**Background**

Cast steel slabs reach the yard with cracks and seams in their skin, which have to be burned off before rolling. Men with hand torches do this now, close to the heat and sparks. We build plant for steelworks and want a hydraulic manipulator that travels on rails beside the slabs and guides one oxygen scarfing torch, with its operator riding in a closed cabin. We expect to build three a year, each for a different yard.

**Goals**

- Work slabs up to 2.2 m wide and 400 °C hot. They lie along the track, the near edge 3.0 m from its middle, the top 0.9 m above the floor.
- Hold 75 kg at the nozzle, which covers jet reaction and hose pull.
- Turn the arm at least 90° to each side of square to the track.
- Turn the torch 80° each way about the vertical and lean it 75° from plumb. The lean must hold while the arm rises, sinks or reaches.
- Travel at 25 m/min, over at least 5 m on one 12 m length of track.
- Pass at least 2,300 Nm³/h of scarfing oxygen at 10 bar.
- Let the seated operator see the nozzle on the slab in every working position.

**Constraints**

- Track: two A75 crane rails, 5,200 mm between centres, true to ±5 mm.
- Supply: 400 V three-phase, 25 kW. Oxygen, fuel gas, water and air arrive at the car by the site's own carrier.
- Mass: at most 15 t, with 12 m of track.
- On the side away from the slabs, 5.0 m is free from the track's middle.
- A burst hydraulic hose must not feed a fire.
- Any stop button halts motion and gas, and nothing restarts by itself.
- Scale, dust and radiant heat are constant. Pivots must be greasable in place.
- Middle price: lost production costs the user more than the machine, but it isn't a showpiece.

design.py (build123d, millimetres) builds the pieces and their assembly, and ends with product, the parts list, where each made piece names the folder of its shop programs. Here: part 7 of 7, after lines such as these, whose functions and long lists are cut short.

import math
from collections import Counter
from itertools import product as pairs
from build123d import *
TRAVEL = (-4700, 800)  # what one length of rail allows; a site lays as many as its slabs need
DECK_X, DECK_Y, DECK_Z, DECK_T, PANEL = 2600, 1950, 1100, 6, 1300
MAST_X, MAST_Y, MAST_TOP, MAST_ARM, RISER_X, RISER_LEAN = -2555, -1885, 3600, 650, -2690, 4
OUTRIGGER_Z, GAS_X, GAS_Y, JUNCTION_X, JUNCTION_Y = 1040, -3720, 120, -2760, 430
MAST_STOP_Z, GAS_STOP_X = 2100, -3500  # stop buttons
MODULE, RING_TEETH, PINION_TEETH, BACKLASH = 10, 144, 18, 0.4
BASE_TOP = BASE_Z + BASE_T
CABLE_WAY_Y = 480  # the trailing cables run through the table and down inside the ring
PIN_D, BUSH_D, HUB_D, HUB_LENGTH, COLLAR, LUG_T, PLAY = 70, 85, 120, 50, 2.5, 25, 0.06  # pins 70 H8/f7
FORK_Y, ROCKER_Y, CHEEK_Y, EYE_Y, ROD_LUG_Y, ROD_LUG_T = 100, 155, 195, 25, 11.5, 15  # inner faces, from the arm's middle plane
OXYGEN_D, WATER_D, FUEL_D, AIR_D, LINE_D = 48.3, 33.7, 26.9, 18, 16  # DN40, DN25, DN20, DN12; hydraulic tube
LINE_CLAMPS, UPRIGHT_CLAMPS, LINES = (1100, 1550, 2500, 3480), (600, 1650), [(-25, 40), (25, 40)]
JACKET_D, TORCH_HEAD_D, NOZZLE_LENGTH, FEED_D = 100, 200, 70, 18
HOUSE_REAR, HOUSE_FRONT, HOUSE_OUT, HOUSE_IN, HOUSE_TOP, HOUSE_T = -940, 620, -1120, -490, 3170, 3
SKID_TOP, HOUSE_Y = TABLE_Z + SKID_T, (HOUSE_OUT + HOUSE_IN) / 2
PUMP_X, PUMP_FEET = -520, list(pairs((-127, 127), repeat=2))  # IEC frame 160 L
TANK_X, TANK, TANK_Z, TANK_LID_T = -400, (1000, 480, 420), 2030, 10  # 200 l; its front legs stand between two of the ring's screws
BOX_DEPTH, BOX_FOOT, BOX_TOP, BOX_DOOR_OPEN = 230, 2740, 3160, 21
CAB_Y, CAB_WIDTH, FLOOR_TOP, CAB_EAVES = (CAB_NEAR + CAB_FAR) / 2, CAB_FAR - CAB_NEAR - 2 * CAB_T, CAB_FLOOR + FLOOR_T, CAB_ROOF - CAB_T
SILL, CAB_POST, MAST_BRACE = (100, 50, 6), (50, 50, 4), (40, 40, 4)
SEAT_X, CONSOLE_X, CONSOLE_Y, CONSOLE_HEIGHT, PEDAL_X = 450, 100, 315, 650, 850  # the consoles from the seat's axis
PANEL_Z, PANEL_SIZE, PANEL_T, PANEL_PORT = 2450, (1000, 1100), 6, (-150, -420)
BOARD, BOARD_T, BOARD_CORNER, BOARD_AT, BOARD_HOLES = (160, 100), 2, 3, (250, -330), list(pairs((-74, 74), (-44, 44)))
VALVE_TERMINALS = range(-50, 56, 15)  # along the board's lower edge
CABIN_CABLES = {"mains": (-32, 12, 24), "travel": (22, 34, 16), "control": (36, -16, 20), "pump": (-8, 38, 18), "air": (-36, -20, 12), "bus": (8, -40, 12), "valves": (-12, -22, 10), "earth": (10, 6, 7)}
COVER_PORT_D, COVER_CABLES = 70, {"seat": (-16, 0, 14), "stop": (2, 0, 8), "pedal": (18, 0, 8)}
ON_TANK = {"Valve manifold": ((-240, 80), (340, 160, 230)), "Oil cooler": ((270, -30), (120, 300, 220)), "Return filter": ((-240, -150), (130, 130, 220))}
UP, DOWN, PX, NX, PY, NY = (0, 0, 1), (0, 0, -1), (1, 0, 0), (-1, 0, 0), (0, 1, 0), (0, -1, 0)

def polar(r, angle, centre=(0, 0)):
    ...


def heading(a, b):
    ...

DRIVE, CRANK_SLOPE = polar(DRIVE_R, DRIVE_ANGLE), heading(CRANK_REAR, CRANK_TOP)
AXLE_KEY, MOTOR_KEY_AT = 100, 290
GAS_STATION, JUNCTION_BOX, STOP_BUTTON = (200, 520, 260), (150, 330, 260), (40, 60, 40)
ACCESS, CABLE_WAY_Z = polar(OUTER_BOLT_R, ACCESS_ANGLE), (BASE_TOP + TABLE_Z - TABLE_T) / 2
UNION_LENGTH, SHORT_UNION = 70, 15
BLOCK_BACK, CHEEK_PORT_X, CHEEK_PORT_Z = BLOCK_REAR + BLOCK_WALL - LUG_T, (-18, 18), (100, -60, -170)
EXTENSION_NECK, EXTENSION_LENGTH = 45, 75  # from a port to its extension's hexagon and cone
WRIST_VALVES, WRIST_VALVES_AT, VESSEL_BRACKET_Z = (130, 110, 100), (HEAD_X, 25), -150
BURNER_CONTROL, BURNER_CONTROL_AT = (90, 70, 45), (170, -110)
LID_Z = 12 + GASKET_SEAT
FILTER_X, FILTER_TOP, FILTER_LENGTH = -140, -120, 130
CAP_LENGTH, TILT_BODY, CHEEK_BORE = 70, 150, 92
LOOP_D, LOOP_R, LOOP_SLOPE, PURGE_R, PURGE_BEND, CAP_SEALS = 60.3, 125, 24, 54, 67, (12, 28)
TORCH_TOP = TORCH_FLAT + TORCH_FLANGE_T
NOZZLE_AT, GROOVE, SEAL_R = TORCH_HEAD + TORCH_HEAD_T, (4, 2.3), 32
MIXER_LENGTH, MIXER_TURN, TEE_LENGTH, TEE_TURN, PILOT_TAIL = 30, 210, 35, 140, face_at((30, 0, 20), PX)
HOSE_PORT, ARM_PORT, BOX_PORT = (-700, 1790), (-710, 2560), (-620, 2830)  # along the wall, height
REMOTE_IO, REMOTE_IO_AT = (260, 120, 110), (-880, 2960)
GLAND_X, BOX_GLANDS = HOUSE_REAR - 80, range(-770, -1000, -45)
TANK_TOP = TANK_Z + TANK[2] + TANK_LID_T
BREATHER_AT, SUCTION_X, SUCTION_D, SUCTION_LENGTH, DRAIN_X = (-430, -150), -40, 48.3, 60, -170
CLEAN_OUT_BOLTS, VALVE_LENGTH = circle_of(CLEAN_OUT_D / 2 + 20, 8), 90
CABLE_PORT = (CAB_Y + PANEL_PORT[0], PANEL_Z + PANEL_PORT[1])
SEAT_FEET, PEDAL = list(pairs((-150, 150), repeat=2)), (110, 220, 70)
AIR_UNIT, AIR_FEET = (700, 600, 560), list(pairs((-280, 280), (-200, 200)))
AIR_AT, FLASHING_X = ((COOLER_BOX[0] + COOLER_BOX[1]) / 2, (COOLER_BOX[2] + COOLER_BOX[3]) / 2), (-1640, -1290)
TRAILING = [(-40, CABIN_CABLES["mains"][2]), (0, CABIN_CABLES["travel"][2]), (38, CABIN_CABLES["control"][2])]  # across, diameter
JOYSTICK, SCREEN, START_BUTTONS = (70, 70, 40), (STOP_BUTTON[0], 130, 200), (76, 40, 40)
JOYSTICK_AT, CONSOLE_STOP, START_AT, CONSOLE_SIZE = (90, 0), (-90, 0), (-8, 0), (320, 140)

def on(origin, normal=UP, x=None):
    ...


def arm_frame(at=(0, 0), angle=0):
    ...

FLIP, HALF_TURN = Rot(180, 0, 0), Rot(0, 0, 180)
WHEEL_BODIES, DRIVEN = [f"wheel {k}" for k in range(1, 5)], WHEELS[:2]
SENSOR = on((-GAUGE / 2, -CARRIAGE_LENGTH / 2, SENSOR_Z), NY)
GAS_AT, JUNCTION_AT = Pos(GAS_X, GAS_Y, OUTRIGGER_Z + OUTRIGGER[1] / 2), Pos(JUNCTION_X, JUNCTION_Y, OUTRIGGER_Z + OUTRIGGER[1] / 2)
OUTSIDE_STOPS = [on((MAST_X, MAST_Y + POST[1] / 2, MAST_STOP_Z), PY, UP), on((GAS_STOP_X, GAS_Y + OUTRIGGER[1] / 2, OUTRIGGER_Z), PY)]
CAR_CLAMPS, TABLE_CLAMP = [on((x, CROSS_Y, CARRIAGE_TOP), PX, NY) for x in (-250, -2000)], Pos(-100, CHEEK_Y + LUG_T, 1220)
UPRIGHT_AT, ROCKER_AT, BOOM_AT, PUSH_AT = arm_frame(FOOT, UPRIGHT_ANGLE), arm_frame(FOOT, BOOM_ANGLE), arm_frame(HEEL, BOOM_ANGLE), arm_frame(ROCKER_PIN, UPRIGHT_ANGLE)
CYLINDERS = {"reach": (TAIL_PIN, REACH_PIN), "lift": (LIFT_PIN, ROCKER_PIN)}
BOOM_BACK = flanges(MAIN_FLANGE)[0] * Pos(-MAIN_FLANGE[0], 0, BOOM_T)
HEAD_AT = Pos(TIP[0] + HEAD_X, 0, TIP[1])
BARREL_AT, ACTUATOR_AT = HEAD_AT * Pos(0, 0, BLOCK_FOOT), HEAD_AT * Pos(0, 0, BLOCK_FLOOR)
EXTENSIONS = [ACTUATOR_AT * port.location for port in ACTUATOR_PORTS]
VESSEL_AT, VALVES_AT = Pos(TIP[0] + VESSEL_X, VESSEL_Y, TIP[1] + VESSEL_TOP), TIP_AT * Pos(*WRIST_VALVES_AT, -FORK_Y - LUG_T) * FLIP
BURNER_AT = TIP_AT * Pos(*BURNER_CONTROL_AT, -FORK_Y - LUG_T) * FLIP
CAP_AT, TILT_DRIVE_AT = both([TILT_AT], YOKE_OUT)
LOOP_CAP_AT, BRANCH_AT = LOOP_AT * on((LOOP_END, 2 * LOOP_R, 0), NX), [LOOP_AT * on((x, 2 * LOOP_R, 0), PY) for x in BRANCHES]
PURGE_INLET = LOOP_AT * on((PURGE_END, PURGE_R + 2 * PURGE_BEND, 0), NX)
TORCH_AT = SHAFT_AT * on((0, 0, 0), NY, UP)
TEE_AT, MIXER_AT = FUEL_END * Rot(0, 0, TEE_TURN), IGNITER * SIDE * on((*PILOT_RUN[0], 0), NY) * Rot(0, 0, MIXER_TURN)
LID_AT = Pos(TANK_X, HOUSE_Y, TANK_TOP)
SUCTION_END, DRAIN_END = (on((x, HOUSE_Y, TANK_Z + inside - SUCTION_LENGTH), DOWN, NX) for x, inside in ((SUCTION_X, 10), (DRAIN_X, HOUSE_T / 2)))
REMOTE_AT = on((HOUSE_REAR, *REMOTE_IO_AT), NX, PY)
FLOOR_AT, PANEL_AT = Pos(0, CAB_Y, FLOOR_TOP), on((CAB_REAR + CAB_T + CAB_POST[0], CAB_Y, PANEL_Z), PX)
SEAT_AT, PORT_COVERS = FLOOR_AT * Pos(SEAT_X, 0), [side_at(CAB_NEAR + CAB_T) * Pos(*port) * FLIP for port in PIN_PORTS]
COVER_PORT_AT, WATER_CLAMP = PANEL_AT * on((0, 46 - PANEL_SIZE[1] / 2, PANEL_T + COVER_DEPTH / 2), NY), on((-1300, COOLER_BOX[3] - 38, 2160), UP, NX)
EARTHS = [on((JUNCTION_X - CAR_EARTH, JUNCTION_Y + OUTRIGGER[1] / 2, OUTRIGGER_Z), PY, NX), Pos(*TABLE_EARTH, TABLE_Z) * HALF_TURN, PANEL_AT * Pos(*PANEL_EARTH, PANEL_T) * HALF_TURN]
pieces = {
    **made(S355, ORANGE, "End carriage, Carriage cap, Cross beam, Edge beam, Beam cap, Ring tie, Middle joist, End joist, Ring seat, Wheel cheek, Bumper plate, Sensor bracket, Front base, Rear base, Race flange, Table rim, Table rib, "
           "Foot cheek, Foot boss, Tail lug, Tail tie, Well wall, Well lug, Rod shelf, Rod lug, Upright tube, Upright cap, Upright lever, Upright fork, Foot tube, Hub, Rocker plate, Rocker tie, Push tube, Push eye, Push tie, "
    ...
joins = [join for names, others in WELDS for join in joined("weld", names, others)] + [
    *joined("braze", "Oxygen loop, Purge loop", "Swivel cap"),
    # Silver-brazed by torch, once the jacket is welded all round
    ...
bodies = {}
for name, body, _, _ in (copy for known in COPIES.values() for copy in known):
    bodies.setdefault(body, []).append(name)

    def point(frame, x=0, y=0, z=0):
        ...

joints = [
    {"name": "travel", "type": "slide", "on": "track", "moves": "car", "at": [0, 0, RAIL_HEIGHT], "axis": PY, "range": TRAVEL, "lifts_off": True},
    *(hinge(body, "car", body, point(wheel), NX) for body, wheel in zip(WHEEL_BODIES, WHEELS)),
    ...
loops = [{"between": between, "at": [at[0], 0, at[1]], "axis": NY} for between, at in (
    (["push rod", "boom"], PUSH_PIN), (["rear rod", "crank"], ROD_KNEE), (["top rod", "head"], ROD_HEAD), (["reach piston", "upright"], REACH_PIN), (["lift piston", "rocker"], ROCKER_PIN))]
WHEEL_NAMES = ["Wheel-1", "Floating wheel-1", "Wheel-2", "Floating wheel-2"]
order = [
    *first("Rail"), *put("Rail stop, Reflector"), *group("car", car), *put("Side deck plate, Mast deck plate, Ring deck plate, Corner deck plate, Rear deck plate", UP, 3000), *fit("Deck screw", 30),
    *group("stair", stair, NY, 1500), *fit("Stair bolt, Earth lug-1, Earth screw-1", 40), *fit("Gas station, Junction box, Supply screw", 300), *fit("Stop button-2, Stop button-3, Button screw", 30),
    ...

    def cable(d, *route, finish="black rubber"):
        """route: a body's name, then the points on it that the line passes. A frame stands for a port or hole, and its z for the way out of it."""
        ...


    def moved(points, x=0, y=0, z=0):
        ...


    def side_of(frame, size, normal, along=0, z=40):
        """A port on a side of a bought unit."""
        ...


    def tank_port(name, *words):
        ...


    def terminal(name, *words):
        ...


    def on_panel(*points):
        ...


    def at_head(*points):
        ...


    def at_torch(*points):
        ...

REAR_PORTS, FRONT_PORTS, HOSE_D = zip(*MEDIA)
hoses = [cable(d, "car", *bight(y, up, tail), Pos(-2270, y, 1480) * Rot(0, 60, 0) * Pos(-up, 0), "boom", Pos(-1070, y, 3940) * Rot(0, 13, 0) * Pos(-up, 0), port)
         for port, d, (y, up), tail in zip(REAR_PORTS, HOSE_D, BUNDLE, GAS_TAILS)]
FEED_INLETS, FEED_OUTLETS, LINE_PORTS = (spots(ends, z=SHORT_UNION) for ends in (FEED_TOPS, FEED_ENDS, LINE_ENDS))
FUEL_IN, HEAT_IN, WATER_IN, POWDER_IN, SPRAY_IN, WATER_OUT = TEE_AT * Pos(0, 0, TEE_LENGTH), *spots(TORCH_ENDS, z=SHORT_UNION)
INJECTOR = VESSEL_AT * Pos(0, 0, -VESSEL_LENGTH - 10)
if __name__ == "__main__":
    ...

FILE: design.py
    hoses += [
        *(cable(HOSE_D[k], "boom", FRONT_PORTS[k], (3860, y, 3470), "head", *at_head((-200, y + 90, 0), (-470, y + 90, -500)), "wrist", *at_head((-200 - 65 * k, 500 - 50 * k, -710 - 20 * k)),
                BRANCH_AT[k] * Pos(0, 0, LOOP_D / 2 + UNION_LENGTH)) for k, y in enumerate((290, 235, 180))),
        cable(HOSE_D[3], "boom", FRONT_PORTS[3], (3880, -350, 3560), "head", *at_head((-320, -520, 300), (-560, -420, -80), (-560, -110, -300)), "wrist", FEED_INLETS[1]),
        cable(HOSE_D[4], "boom", FRONT_PORTS[4], (3760, 330, 3440), "head", *at_head((-340, 520, 130), (-480, 470, -260), (-540, 210, -340)), "wrist", FEED_INLETS[2]),
        cable(HOSE_D[5], "boom", FRONT_PORTS[5], (3660, 160, 3350), "head", *at_head((-500, 180, 0), (-660, 170, -600), (-580, 140, -1200)), "torch", *at_torch((-150, -300, 100)), WATER_OUT),
        cable(HOSE_D[6], "boom", FRONT_PORTS[6], (3830, -180, 3420), "head", *at_head((-300, -380, 160), (-480, -390, -200), (-510, -170, -360)), "wrist", FEED_INLETS[0]),
        cable(HOSE_D[7], "boom", FRONT_PORTS[7], (3780, -250, 3400), "head", *at_head((-380, -330, 60), (-500, -450, -350), (-470, -430, -850)), "torch", *at_torch((-210, 190, -30)), SPRAY_IN),
        cable(HOSE_D[8], "boom", FRONT_PORTS[8], (3860, -360, 3440), (3930, -330, 3210), "head", VESSEL_AT * Pos(0, 0, LID_Z + 50)),
        cable(HOSE_D[9], "boom", FRONT_PORTS[9], (3660, -280, 3330), "head", *at_head((-560, -220, 0), (-620, -130, -700)), "wrist", *at_head((-420, -10, -1170), (-220, 50, -980)),
              PURGE_INLET * Pos(0, 0, SHORT_UNION)),
        cable(10, "head", *(VESSEL_AT * on((x, 0, LID_Z + 20), NX) for x in (-13, -95)), *(VESSEL_AT * on((FILTER_X, 0, z), out) for z, out in ((-15, DOWN), (FILTER_TOP, UP))), finish="white plastic"),
        cable(10, "head", *(VESSEL_AT * on((FILTER_X, 0, z), DOWN) for z in (FILTER_TOP - FILTER_LENGTH, -340)), INJECTOR * on((-21, 0, -25), NX), finish="white plastic"),
        cable(14, "head", INJECTOR * on((0, 0, -65), DOWN), *at_head((-160, -400, -680), (40, -460, -640)), "torch", *at_torch((130, 210, -60)), POWDER_IN),
        *(cable(14, "wrist", end, *at_head((-150 + 22 * k, -170 + 40 * k, -760 + 20 * k)), "torch", *at_torch((70 * k - 60, 180, 15)), inlet) for k, (end, inlet) in enumerate(zip(FEED_OUTLETS, (FUEL_IN, HEAT_IN)))),
        cable(14, "wrist", FEED_OUTLETS[2], *at_head((-180, 160, -800), (-175, 190, -980)), "torch", *at_torch((-115, -115, 25)), WATER_IN),
        cable(8, "torch", TEE_AT * PILOT_TAIL.location, *at_torch(*((*polar(JACKET_D / 2 + 14, angle), TORCH_TOP + 55) for angle in (68, 42, 16))), MIXER_AT * PILOT_TAIL.location, finish="stainless steel"),
    ]

    # Hydraulics: tank, pump, manifold, cooler, filter; a pair of hoses to each drive, and one over the arm's lines to the wrist valves
    PUMP_AT, DRIVE_AT = Pos(PUMP_X, HOUSE_Y, SKID_TOP), Pos(*DRIVE, BASE_TOP)
    REACH_BLOCK, LIFT_BLOCK = (arm_frame(a, heading(a, b)) for a, b in CYLINDERS.values())
    ROUND_THE_HEEL = [(-50, -235, 3950), (-170, -270, 4070), (10, -270, 4290), (260, -250, 4470), (540, -130, 4290)]
    UNDER_THE_TIP = [(3540, -105, 3190), (3590, -135, 2960), (3620, -40, 2750), (3760, 165, 2790)]
    TO_THE_TILT = [(3800, 215, 2720), (3450, 100, 2740), (3270, -100, 2540), (3340, -120, 2150)]
    TO_THE_WELL, TO_THE_TAIL = [(-560, -350, 2370), (-130, -340, 1900), (75, -205, 1700), (-40, -100, 1560)], [(-870, -310, 2440), (-1050, -130, 2180)]

    def arm_port(x, z):
        return on((ARM_PORT[0] + x, HOUSE_IN, ARM_PORT[1] + z), PY)

    def to_arm_port(x, z):
        return tank_port("Valve manifold", PY, ARM_PORT[0] + x - TANK_X - ON_TANK["Valve manifold"][0][0], ARM_PORT[1] + z - TANK_TOP), arm_port(x, z)

    def wrist_port(*words):
        return side_of(VALVES_AT, WRIST_VALVES, *words)

    hoses += [
        cable(45, "turret", SUCTION_END * Pos(0, 0, VALVE_LENGTH), PUMP_AT * Pos(SUCTION_X - PUMP_X, 0, 260)),
        cable(14, "turret", PUMP_AT * Pos(420, -50, 260), (-250, -960, 1800), on((-600, -1088, 1980)), on((-600, -1088, 2440)), tank_port("Return filter", NY, 40)),
        cable(25, "turret", PUMP_AT * on((450, 85, 180), PY), (-200, -560, 1780), on((-480, -521, 2120)), on((-540, -521, 2460)), tank_port("Valve manifold", PY, 100, 120)),
        cable(25, "turret", tank_port("Valve manifold", PX, -30, 100), tank_port("Oil cooler", NX, 80, 100)),
        cable(25, "turret", tank_port("Oil cooler", NX, -120), tank_port("Return filter", PX)),
    ]
    for k, side in enumerate((-1, 1)):
        hoses += [
            cable(20, "turret", tank_port("Valve manifold", PY, 150, 100 + 20 * side), (-350, -560, 2560 + 20 * side), (80, -600, 2540 + 20 * side), (190, -720 + 25 * side, 2300), DRIVE_AT * Pos(-90, 22 * side, 580)),
            cable(20, "turret", *to_arm_port(-36, 12 * side), *moved(TO_THE_TAIL, 15 * side, 15 * side), "reach barrel", REACH_BLOCK * on((185 + 30 * side, 120, 0), PY)),
            cable(20, "turret", *to_arm_port(0, 12 * side - 28), *moved(TO_THE_WELL, 0, 0, 15 * side), "lift barrel", LIFT_BLOCK * on((240, 95, 20 * side), PX)),
            cable(16, "turret", *to_arm_port(36, 12 * side), (-610, -300, 2520 + 12 * side), "upright", (-440 + 10 * side, -240 + 12 * side, 2300), (-280 + 25 * side, -165, 2400), LINE_PORTS[k]),
            cable(16, "upright", LINE_PORTS[k + 2], *moved(ROUND_THE_HEEL[:3], 0, 10 * side), "boom", *moved(ROUND_THE_HEEL[3:], 0, 10 * side), LINE_PORTS[k + 4]),
            cable(16, "boom", LINE_PORTS[k + 6], *moved(UNDER_THE_TIP[:2], 10 * side), "head", *moved(UNDER_THE_TIP[2:], 0, 0, 10 * side), wrist_port(NX, 15 * side, 45), finish="#6b5f52 rubber"),
            cable(12, "head", wrist_port(PY, CHEEK_PORT_X[k], 45), HEAD_AT * on((CHEEK_PORT_X[k], 210, -125), DOWN), EXTENSIONS[k] * Pos(0, 0, EXTENSION_LENGTH)),
            cable(12, "head", wrist_port(PY, 12 * side - 45, 45), *moved(TO_THE_TILT[:3], 0, 0, 10 * side), "wrist", *moved(TO_THE_TILT[3:], 10 * side), TILT_DRIVE_AT * Pos(0, 20 * side, TILT_BODY), finish="#6b5f52 rubber"),
        ]

    def cabin_port(name):
        u, v, _ = CABIN_CABLES[name]
        return [PANEL_AT * on((PANEL_PORT[0] + u, PANEL_PORT[1] + v, z), DOWN) for z in (PANEL_T + 8, -CAB_POST[0] - 15)]

    def trailing(name, k, *start):
        """Down behind the cabin, through the table and its rib, and inside the ring to a hanging loop that lets the table slew; then under the car's frame to the junction box."""
        across, d = TRAILING[k]
        y, out = CABLE_WAY_Y - across, 1130 + 25 * k
        return cable(d, "turret", *start, *cabin_port(name), (-out, (y + CABLE_PORT[0]) / 2, 1750), on((-990, y, 1465), PX), on((-730, y, CABLE_WAY_Z), PX), on((-560, y, CABLE_WAY_Z), PX),
                     (across - 220, 370 - across / 2, CABLE_WAY_Z), *(TABLE_CLAMP * on((across, 35, z), DOWN) for z in (25, -25)), (across - 80, 260, 750),
                     "car", (across + 80, 450, 450), *(clamp * on((across, 35, z), DOWN) for clamp in CAR_CLAMPS for z in (25, -25)), *moved(UNDER_THE_DECK[::-1], 0, 325 - across), box_port(NX, 325 - across - JUNCTION_Y))

    def gland(k):
        return side_of(REMOTE_AT, REMOTE_IO, PY, BOX_GLANDS[k] - REMOTE_IO_AT[0], HOUSE_REAR - GLAND_X), on((GLAND_X, BOX_GLANDS[k], BOX_FOOT - 10), DOWN)

    def hose_port(y, z):
        return on((HOUSE_REAR, HOSE_PORT[0] + y, HOSE_PORT[1] + z), PX)

    def slack(k):
        """The loop in which a lead hangs behind the housing."""
        return [(-1370 + 40 * k, -780, 2400), (-1690 + 70 * k, -740, 1900), (-1520 + 50 * k, -720, 1580 + 25 * k), (-1150, -700, 1650 + 20 * k)]

    def box_port(normal, along, z=100):
        return side_of(JUNCTION_AT, JUNCTION_BOX, normal, along, z)

    def over_the_floor(name, start, end, *between):
        x, _, d = COVER_CABLES[name]
        return cable(d, "turret", start, *on_panel(*between), *(COVER_PORT_AT * Pos(x, 0, z) for z in (-12, 12)), on((-550, CAB_Y + 2 * x, FLOOR_TOP + d / 2 + 1), PX), *end)

    def to_seat_base(y):
        return on((SEAT_X - 260, CAB_Y + y, FLOOR_TOP + 10), PX), SEAT_AT * on((-math.sqrt(110 ** 2 - y ** 2), y, 60), NX)

    def to_console(side, spot, width):
        """The chair's leads come up inside its base, and leave by its hub."""
        x, y = CONSOLE_X + spot[0], CONSOLE_Y + CONSOLE_SIZE[1] / 2 + 25
        hub = polar(110, heading((0, 0), (x, side * y)))
        return cable(6, "seat", SEAT_AT * on((*hub, 340), (*hub, 0), UP), point(SEAT_AT, x, side * (y - 50), 345), SEAT_AT * Pos(x, side * y, 420), SEAT_AT * Pos(x, side * y, CONSOLE_HEIGHT - 10),
                     SEAT_AT * on((x, side * (CONSOLE_Y + width / 2), CONSOLE_HEIGHT + 25), (0, side, 0)))

    PILOT_LOOP_AT, PILOT_LOOP_R = (-25, -390), 35  # a turn of slack for swivel and tilt, behind the swivel barrel
    PILOT_LOOP = [(x, 150 - 4 * k, z) for k, (x, z) in enumerate(polar(PILOT_LOOP_R, 200 + angle, PILOT_LOOP_AT) for angle in range(0, 361, 60))]

    def to_the_pilot(d, aside, finish):
        """The ignition lead, and beside it the earth wire that brings spark and flame signal back past the wrist's bearings."""
        return cable(d, "head", side_of(BURNER_AT, BURNER_CONTROL, PY, 20 + aside, 25), *moved(at_head(*PILOT_LOOP, (110, 60, -600), (160, 0, -720)), 0, aside),
                     "wrist", *moved(at_head((150, -10, -880), (140, -5, -1000)), 0, aside), "torch", MIXER_AT * Pos(-aside, 0, MIXER_LENGTH), finish=finish)

    def board_port(x, side):
        return PANEL_AT * on((BOARD_AT[0] + x, BOARD_AT[1] + side * (BOARD[1] / 2 - 3), PANEL_T + 15), (0, side, 0))

    OVER_THE_DECK, BEHIND_THE_ARM = [((-1350, 1250), 40), ((-950, 1420), 10), ((-780, 1630), 90), ((-1000, 1830), 180), ((-1760, 1350), 260), ((-1830, 650), 255), ((-2150, 430), 185)], [(-1300, 450, 2000), (-1420, 0, 1990)]
    EARTH_ENDS, EARTH_WIRE = [lug * on((30, 0, 4.5), PX) for lug in EARTHS], "#9db52a rubber"
    UNDER_THE_DECK = [(-2950, 0, 1000), (-2870, 0, 520), (-2450, 0, 490)]

    def cooler_water(side):
        """From the station over the deck, round a bight that lets the table slew, to a clamp behind the cabin, and on to the oil cooler."""
        lying = [on((*polar(12 * side, angle - 90, at), DECK_Z + 10), (*polar(1, angle + 180), 0)) for at, angle in OVER_THE_DECK[::-1]]
        return cable(LINE_D, "car", side_of(GAS_AT, GAS_STATION, PX, 5 + 15 * side, 60), on((-2600, GAS_Y + 5 + 15 * side, DECK_Z + 30), PX), *lying,
                     "turret", (-1450 - 20 * side, 760, 1600), *(WATER_CLAMP * Pos(25 * side, 40, z) for z in (-25, 25)), (-1320 - 25 * side, 580, 2270), *moved(BEHIND_THE_ARM, -50 - 15 * side), *moved(slack(1)[2:], 0, 0, 10 * side),
                     hose_port(30, 11 * side), (-500, -570, 1820 + 11 * side), on((-150 - 25 * side, -521, 2050)), on((-130 - 25 * side, -521, 2540)), tank_port("Oil cooler", PY, -25 * side, 180))

    # Supplies, drivers and inputs
    # The site's hose and cable carrier, which follows the car and feeds the gas station and the junction box, is left out
    # 400 V 63 A: junction box > cable through the ring > main switch > motor starter (pump 15 kW 29 A) and circuit breakers: 20 A inverter (travel 2 x 3 kW 13 A, with their brakes),
    # 10 A air conditioner, 6 A power supply. Each of these cables has an earth core; car, table and cabin have an earth screw each, as bearings and rubber mounts part them.
    # 24 V 40 A, with 0 V earthed: power supply > branch fuses: 4 A controller and sensors, 4 A safety relay, 10 A driver board (6 A), 15 A valve amplifier (12 A).
    # Two of the safety relay's contacts feed the coils of the stop contactors, and two the inverter's safe torque off. The contactors, in series, feed driver board, valve amplifier and the starter's coil.
    # Driver board, 8 fused high-side outputs of 0.75 A, each read back by the controller: two valves in series for each of three gases, spray water and powder air, by the control cable.
    # That cable brings in, by the terminal strip: the travel encoders to the inverter; the distance sensor and the pressure and flow switches to the controller; the car's two stop buttons to the safety relay.
    # Valve amplifier, on the controller's fieldbus: the manifold's three valves (slew with its brake, reach, lift), the two wrist valves, the burner control; inputs for the slew encoder,
    # both cylinders' transducers, both wrist sensors, the flame, and the tank's level and temperature. The gases stay open only with cooling water and, after 3 s of sparks, a flame.
    # Controller inputs: joysticks, seat switch, pedal, screen, pump start and stop. Each stop button opens the safety relay on two channels: pump and travel stop, brakes close, gas and hydraulic valves spring shut, and the cooling water runs on.
    # Nothing starts by itself when the mains return or a stop button is pulled out: the safety relay closes only on the reset button, which reaches it by the stop cable, in series with the contactors' mirror contacts.
    # Controller > safety relay: a watchdog contact in each stop channel, which opens if a gas output stays on or the program halts. Stop contactors > controller: their state.
    # Controller > motor starter: a relay output in series with its coil, and its mirror contact back. Pump start sets it; pump stop, a dropped stop contactor, a low level or hot fluid clears it.
    cables = hoses + [
        trailing("mains", 0, terminal("Main switch", NY, 20, 50), *on_panel((-215, 120, 70), (-205, -250, 110))),
        trailing("travel", 1, terminal("Travel inverter", NY, -40, 110), *on_panel((60, -60, 170), (-80, -280, 130))),
        *(cable(5, "turret", board_port(x + 2.5, -1), terminal("Terminal strip", PY, x - 2.5, 18)) for x in VALVE_TERMINALS),
        trailing("control", 2, terminal("Terminal strip", NX, 5, 25), *on_panel((-20, -440, 80))),
        cable(10, "turret", terminal("Terminal strip", PY, -110, 18), terminal("Controller", NY, 115, 18)),
        cable(8, "turret", terminal("Terminal strip", PY, 110, 18), *on_panel((360, -200, 24), (330, 40, 24)), terminal("Travel inverter", NY, 60, 18)),
        cable(6, "turret", terminal("Terminal strip", NX, -13, 25), *on_panel((-20, -478, 31), (-260, -470, 31)), terminal("Safety relay", NY, 0, 25)),
        cable(18, "turret", terminal("Pump contactor", NY, -20, 50), *on_panel((-175, 100, 60), (-170, -270, 90)), *cabin_port("pump"), *BEHIND_THE_ARM, *slack(0)[2:], hose_port(0, 20), (-750, -740, 1800), PUMP_AT * on((-80, -30, 330), NX)),
        *map(cooler_water, (-1, 1)),
        cable(12, "turret", terminal("Circuit breakers", NX, -20, 45), *on_panel((-215, 30, 120), (-225, -280, 135)), *cabin_port("air"), (-1070, 560, 2150), (-1060, 500, 2500), on((AIR_AT[0] + AIR_UNIT[0] / 2, 480, 2700), PX)),
        cable(12, "turret", terminal("Controller", NY, -150, 50), *on_panel((-110, -330, 70)), *cabin_port("bus"), *moved(BEHIND_THE_ARM, 50, 0, 30), (-1200, -600, 2250), *(port * FLIP for port in gland(0)[:0:-1]), gland(0)[0]),
        cable(14, "turret", terminal("Main switch", PX), terminal("Pump contactor", NX)),
        cable(12, "turret", terminal("Main switch", PY), *on_panel((-170, 470, 46), (-10, 380, 46)), terminal("Circuit breakers", PY)),
        cable(12, "turret", terminal("Circuit breakers", PX, 20, 30), terminal("Travel inverter", NX, -110, 30)),
        cable(8, "turret", terminal("Circuit breakers", NX, 20, 20), terminal("Power supply", PY, -20, 20)),
        cable(10, "turret", terminal("Stop contactors", NX, -20, 50), *on_panel((-90, -400, 110)), *cabin_port("valves"), *moved(BEHIND_THE_ARM, 70, 0, 50), (-1180, -850, 2250), *(port * FLIP for port in gland(5)[:0:-1]), gland(5)[0]),
        cable(7, "car", box_port(NX, 44, 30), on((-2885, JUNCTION_Y + 44, 1075), DOWN), EARTH_ENDS[0], finish=EARTH_WIRE),
        cable(7, "turret", terminal("Main switch", NY, -25, 20), *on_panel((-425, 130, 50), (-430, -150, 30), (-370, -238, 22), (-200, -245, 22)), EARTH_ENDS[2], finish=EARTH_WIRE),
        cable(7, "turret", terminal("Main switch", NY, -5, 70), *on_panel((-225, 130, 140), (-190, -240, 170)), *cabin_port("earth"), (-1130, 520, 1800), (-1170, 300, 1520), EARTH_ENDS[1], finish=EARTH_WIRE),
        cable(12, "turret", terminal("Power supply", NY), terminal("Branch fuses", PY)),
        cable(8, "turret", terminal("Branch fuses", PX, 20, 20), terminal("Controller", NX, -50, 20)),
        cable(8, "turret", terminal("Branch fuses", NY), terminal("Safety relay", PY)),
        cable(12, "turret", terminal("Branch fuses", PX, -15, 30), *on_panel((-60, -190, 36)), terminal("Stop contactors", PY, -20, 30)),
        cable(6, "turret", terminal("Safety relay", PX, 30, 25), terminal("Stop contactors", NX, 25, 25)),
        cable(8, "turret", terminal("Stop contactors", PY, 25, 50), *on_panel((130, -215, 50)), board_port(-62, 1)),
        cable(6, "turret", terminal("Stop contactors", PY, 0, 60), *on_panel((-10, -170, 160), (-110, 100, 160)), terminal("Pump contactor", NY, 0, 80)),
        cable(6, "turret", terminal("Safety relay", PY, -20, 70), *on_panel((-200, -160, 170), (100, 20, 190)), terminal("Travel inverter", NY, 0, 120)),
        cable(10, "turret", terminal("Controller", NY, 150), board_port(20, 1)),
        cable(6, "turret", terminal("Controller", PY, -135, 30), terminal("Pump contactor", NY, 25, 30)),
        cable(6, "turret", terminal("Controller", NY, -170, 45), *on_panel((-195, -235, 51)), terminal("Safety relay", PX, 45, 45)),
        cable(6, "turret", terminal("Controller", NY, 45, 25), terminal("Stop contactors", PY, 35, 25)),
        cable(8, "turret", terminal("Controller", PY, 150), terminal("Travel inverter", NY, -40)),
        over_the_floor("seat", terminal("Controller", NY, -70, 80), to_seat_base(-32)),
        over_the_floor("stop", terminal("Safety relay", PX, 0, 70), to_seat_base(4)),
        over_the_floor("pedal", terminal("Controller", NY, -50, 80), [on((200, CAB_Y + 210, FLOOR_TOP + 6), PX), on((650, CAB_Y + 210, FLOOR_TOP + 6), PX), side_of(FLOOR_AT * Pos(PEDAL_X, 0), PEDAL, NX, 80, 20)], (-20, -320, 145)),
        *(to_console(side, JOYSTICK_AT, JOYSTICK[1]) for side in (-1, 1)),
        to_console(-1, CONSOLE_STOP, STOP_BUTTON[1]),
        to_console(-1, START_AT, START_BUTTONS[0]),
        to_console(1, CONSOLE_STOP, SCREEN[1]),
        cable(10, "turret", *gland(1), *slack(2), hose_port(0, -25), (-500, -640, 1790), (50, -680, 1800), DRIVE_AT * on((-30, 0, 625), NX)),
        cable(8, "turret", *gland(2), *slack(3), hose_port(-25, 0), (-760, -880, 1830), on((-700, -1088, 1980)), on((-660, -1088, 2440)), tank_port("Return filter", NY)),
        cable(8, "turret", *gland(3), *slack(4)[:2], (-1300, -400, 1650), "reach barrel", (-1100, -180, 1760), REACH_BLOCK * Pos(185, 90, 40)),
        cable(8, "turret", *gland(4), (-1130, -700, 2300), (-1020, -400, 2050), *moved(TO_THE_WELL[1:3], 0, 0, 35), "lift barrel", (25, -130, 1500), LIFT_BLOCK * Pos(200, 90, 40)),
        cable(14, "turret", side_of(REMOTE_AT, REMOTE_IO, PX, 0, 70), on((HOUSE_REAR, BOX_PORT[0] - 15, BOX_PORT[1]), PX), LID_AT * Pos(*ON_TANK["Valve manifold"][0]) * Pos(-42, 0, ON_TANK["Valve manifold"][1][2])),
        cable(12, "turret", side_of(REMOTE_AT, REMOTE_IO, PX, -30, 70), on((HOUSE_REAR, BOX_PORT[0] + 15, BOX_PORT[1]), PX), (-770, -590, 2750), arm_port(0, 38), (-480, -300, 2560),
              "upright", *(UPRIGHT_AT * on((x, 0, FORK_Y + 70), PX) for x in UPRIGHT_CLAMPS), *moved(ROUND_THE_HEEL[:3], 0, -28), "boom", *moved(ROUND_THE_HEEL[3:], 0, -28, 15),
              point(BOOM_BACK, LINE_CLAMPS[0], 0, 70), point(BOOM_BACK, LINE_CLAMPS[2], 0, 70), point(BOOM_BACK, LINE_CLAMPS[3], 0, 70), "head", (3700, 170, 3130), wrist_port(NY, -30, 45)),
        cable(6, "head", wrist_port(NY, 20, 25), HEAD_AT * on((18, FORK_Y + LUG_T, 105), NY), HEAD_AT * on((18, FORK_Y - 10, 100), NY), ACTUATOR_AT * Pos(0, 0, 310)),
        cable(6, "head", wrist_port(PY, -45, 25), *moved(TO_THE_TILT[:3], 0, 15), "wrist", *moved(TO_THE_TILT[3:], 0, 15), TILT_DRIVE_AT * Pos(20, 0, TILT_BODY)),
        cable(6, "head", wrist_port(NX, 45, 20), side_of(BURNER_AT, BURNER_CONTROL, NY, 20, 20)),
        *(to_the_pilot(*lead) for lead in ((7, 0, "white silicone"), (4, 8, "#9db52a silicone"))),
        cable(14, "car", box_port(NX, 0), side_of(GAS_AT, GAS_STATION, PX, 200, 100)),
        cable(8, "car", box_port(PX, -120), (-2420, 250, 1130), (-2370, 50, 1108), (-2445, -290, 1108), on((-2580, -1030, 1108), NY), (-2640, -1200, 1100), (-2760, -1500, 920), (-2870, -1750, 680), (-2820, -1950, 500), SENSOR * on((-54, 0, 80), NX)),
        cable(8, "car", box_port(PX, -90), (-2400, 260, 1130), (-2350, 50, 1108), (-2425, -290, 1108), on((-2560, -1030, 1108), NY), on((MAST_X + 55, MAST_Y + 170, 1108), NY),
              *(on((MAST_X + 65, MAST_Y + 60, z)) for z in (1250, MAST_STOP_Z - 60)), side_of(OUTSIDE_STOPS[0], STOP_BUTTON, PY, 0, 20)),
        cable(8, "car", box_port(NX, -155, 30), (-3300, 200, 1125), side_of(OUTSIDE_STOPS[1], STOP_BUTTON, NY, 0, 20)),
        *(cable(14, "car", box_port(NX, y - JUNCTION_Y), *moved(UNDER_THE_DECK, 0, y), *path, wheel * on((365, 160, MOTOR_KEY_AT), PY))
          for wheel, y, path in zip(DRIVEN, (550, 490), ([on((-2100, 565, 785), PX), on((2000, 565, 785), PX)], [(-2330, 100, 700), (-2310, -600, 650)]))),
    ]

    product = {
        "name": "Slab scarfing manipulator on a rail car",
        "yearly": 3,
        "pieces": pieces,
        "bodies": bodies,
        "joins": joins,
        "joints": joints,
        "loops": loops,
        "stops": [{"joint": "travel", "at": TRAVEL[0], "between": ["Buffer-4", "Rail stop-1"]}, {"joint": "travel", "at": TRAVEL[1], "between": ["Buffer-1", "Rail stop-2"]}],
        "couples": [{"follows": "pinion", "drive": "slew", "ratio": RING_TEETH / PINION_TEETH, "between": ["Slew output-1", "Outer race-1"]},
                    *({"follows": body, "drive": "travel", "friction": True, "between": [WHEEL_NAMES[k - 1], f"Rail-{1 + k % 2}"]} for k, body in enumerate(WHEEL_BODIES, 1))],
        # Reach and lift: 140 bar on a bore of 100 and a lever of 400; the reach is rated by the pull on its rod side.
        # Cylinders and rotary actuators have no brake: holding valves lock their fluid in
        "drives": [
            {"joint": "travel", "by": ["Travel gearmotor-1", "Travel output-1"], "rated": 8000, "peak": 13000, "speed": 417, "brake": True},
            {"joint": "slew", "by": ["Slew drive-1", "Slew output-1"], "rated": 15000, "peak": 18000, "speed": 12, "brake": True},
            {"joint": "reach", "by": ["Cylinder barrel-1", "Cylinder rod-1"], "rated": 25000, "peak": 30000, "speed": 10, "brake": True},
            {"joint": "lift", "by": ["Cylinder barrel-2", "Cylinder rod-2"], "rated": 35000, "peak": 43000, "speed": 6, "brake": True},
            {"joint": "swivel", "by": ["Swivel actuator-1", "Swivel output-1"], "rated": 1000, "peak": 1200, "speed": 30, "brake": True},
            {"joint": "tilt", "by": ["Tilt actuator-1", "Tilt output-1"], "rated": 1000, "peak": 1200, "speed": 20, "brake": True},
        ],
        "tools": [{"on": "Nozzle-1", "at": point(TORCH_AT, z=NOZZLE_AT + NOZZLE_LENGTH), "payload_kg": 75}],  # the jet's reaction of 540 N, and the hoses' pull
        "cables": cables,
        "order": order,
        "show": [
            {"move": {"lift": -15, "reach": 12, "tilt": 30}, "seconds": 0.9},
            {"move": {"travel": -2000}, "seconds": 1.6, "steady": True},
            {"move": {"lift": 25, "reach": 20, "travel": 0}, "seconds": 1.1},
            {"move": {"lift": 30, "reach": -10, "slew": -35, "swivel": 60, "tilt": -30}, "seconds": 1.3},
            {"move": {"lift": 0, "reach": 0, "slew": 0, "swivel": 0, "tilt": 0}, "seconds": 1.3},
        ],
        "stands": False,
        "mounted": ["Rail-1", "Rail-2"],
        "spec": {
            "grams": 13_500_000,
            "volts": 400,
            "watts": 25000,
            "flows": [{"of": "oxygen", "bar": 10, "in": point(LOOP_CAP_AT, z=-20), "out": point(TORCH_AT, z=NOZZLE_AT + NOZZLE_LENGTH - 10), "bore": 20}],
        },
    }
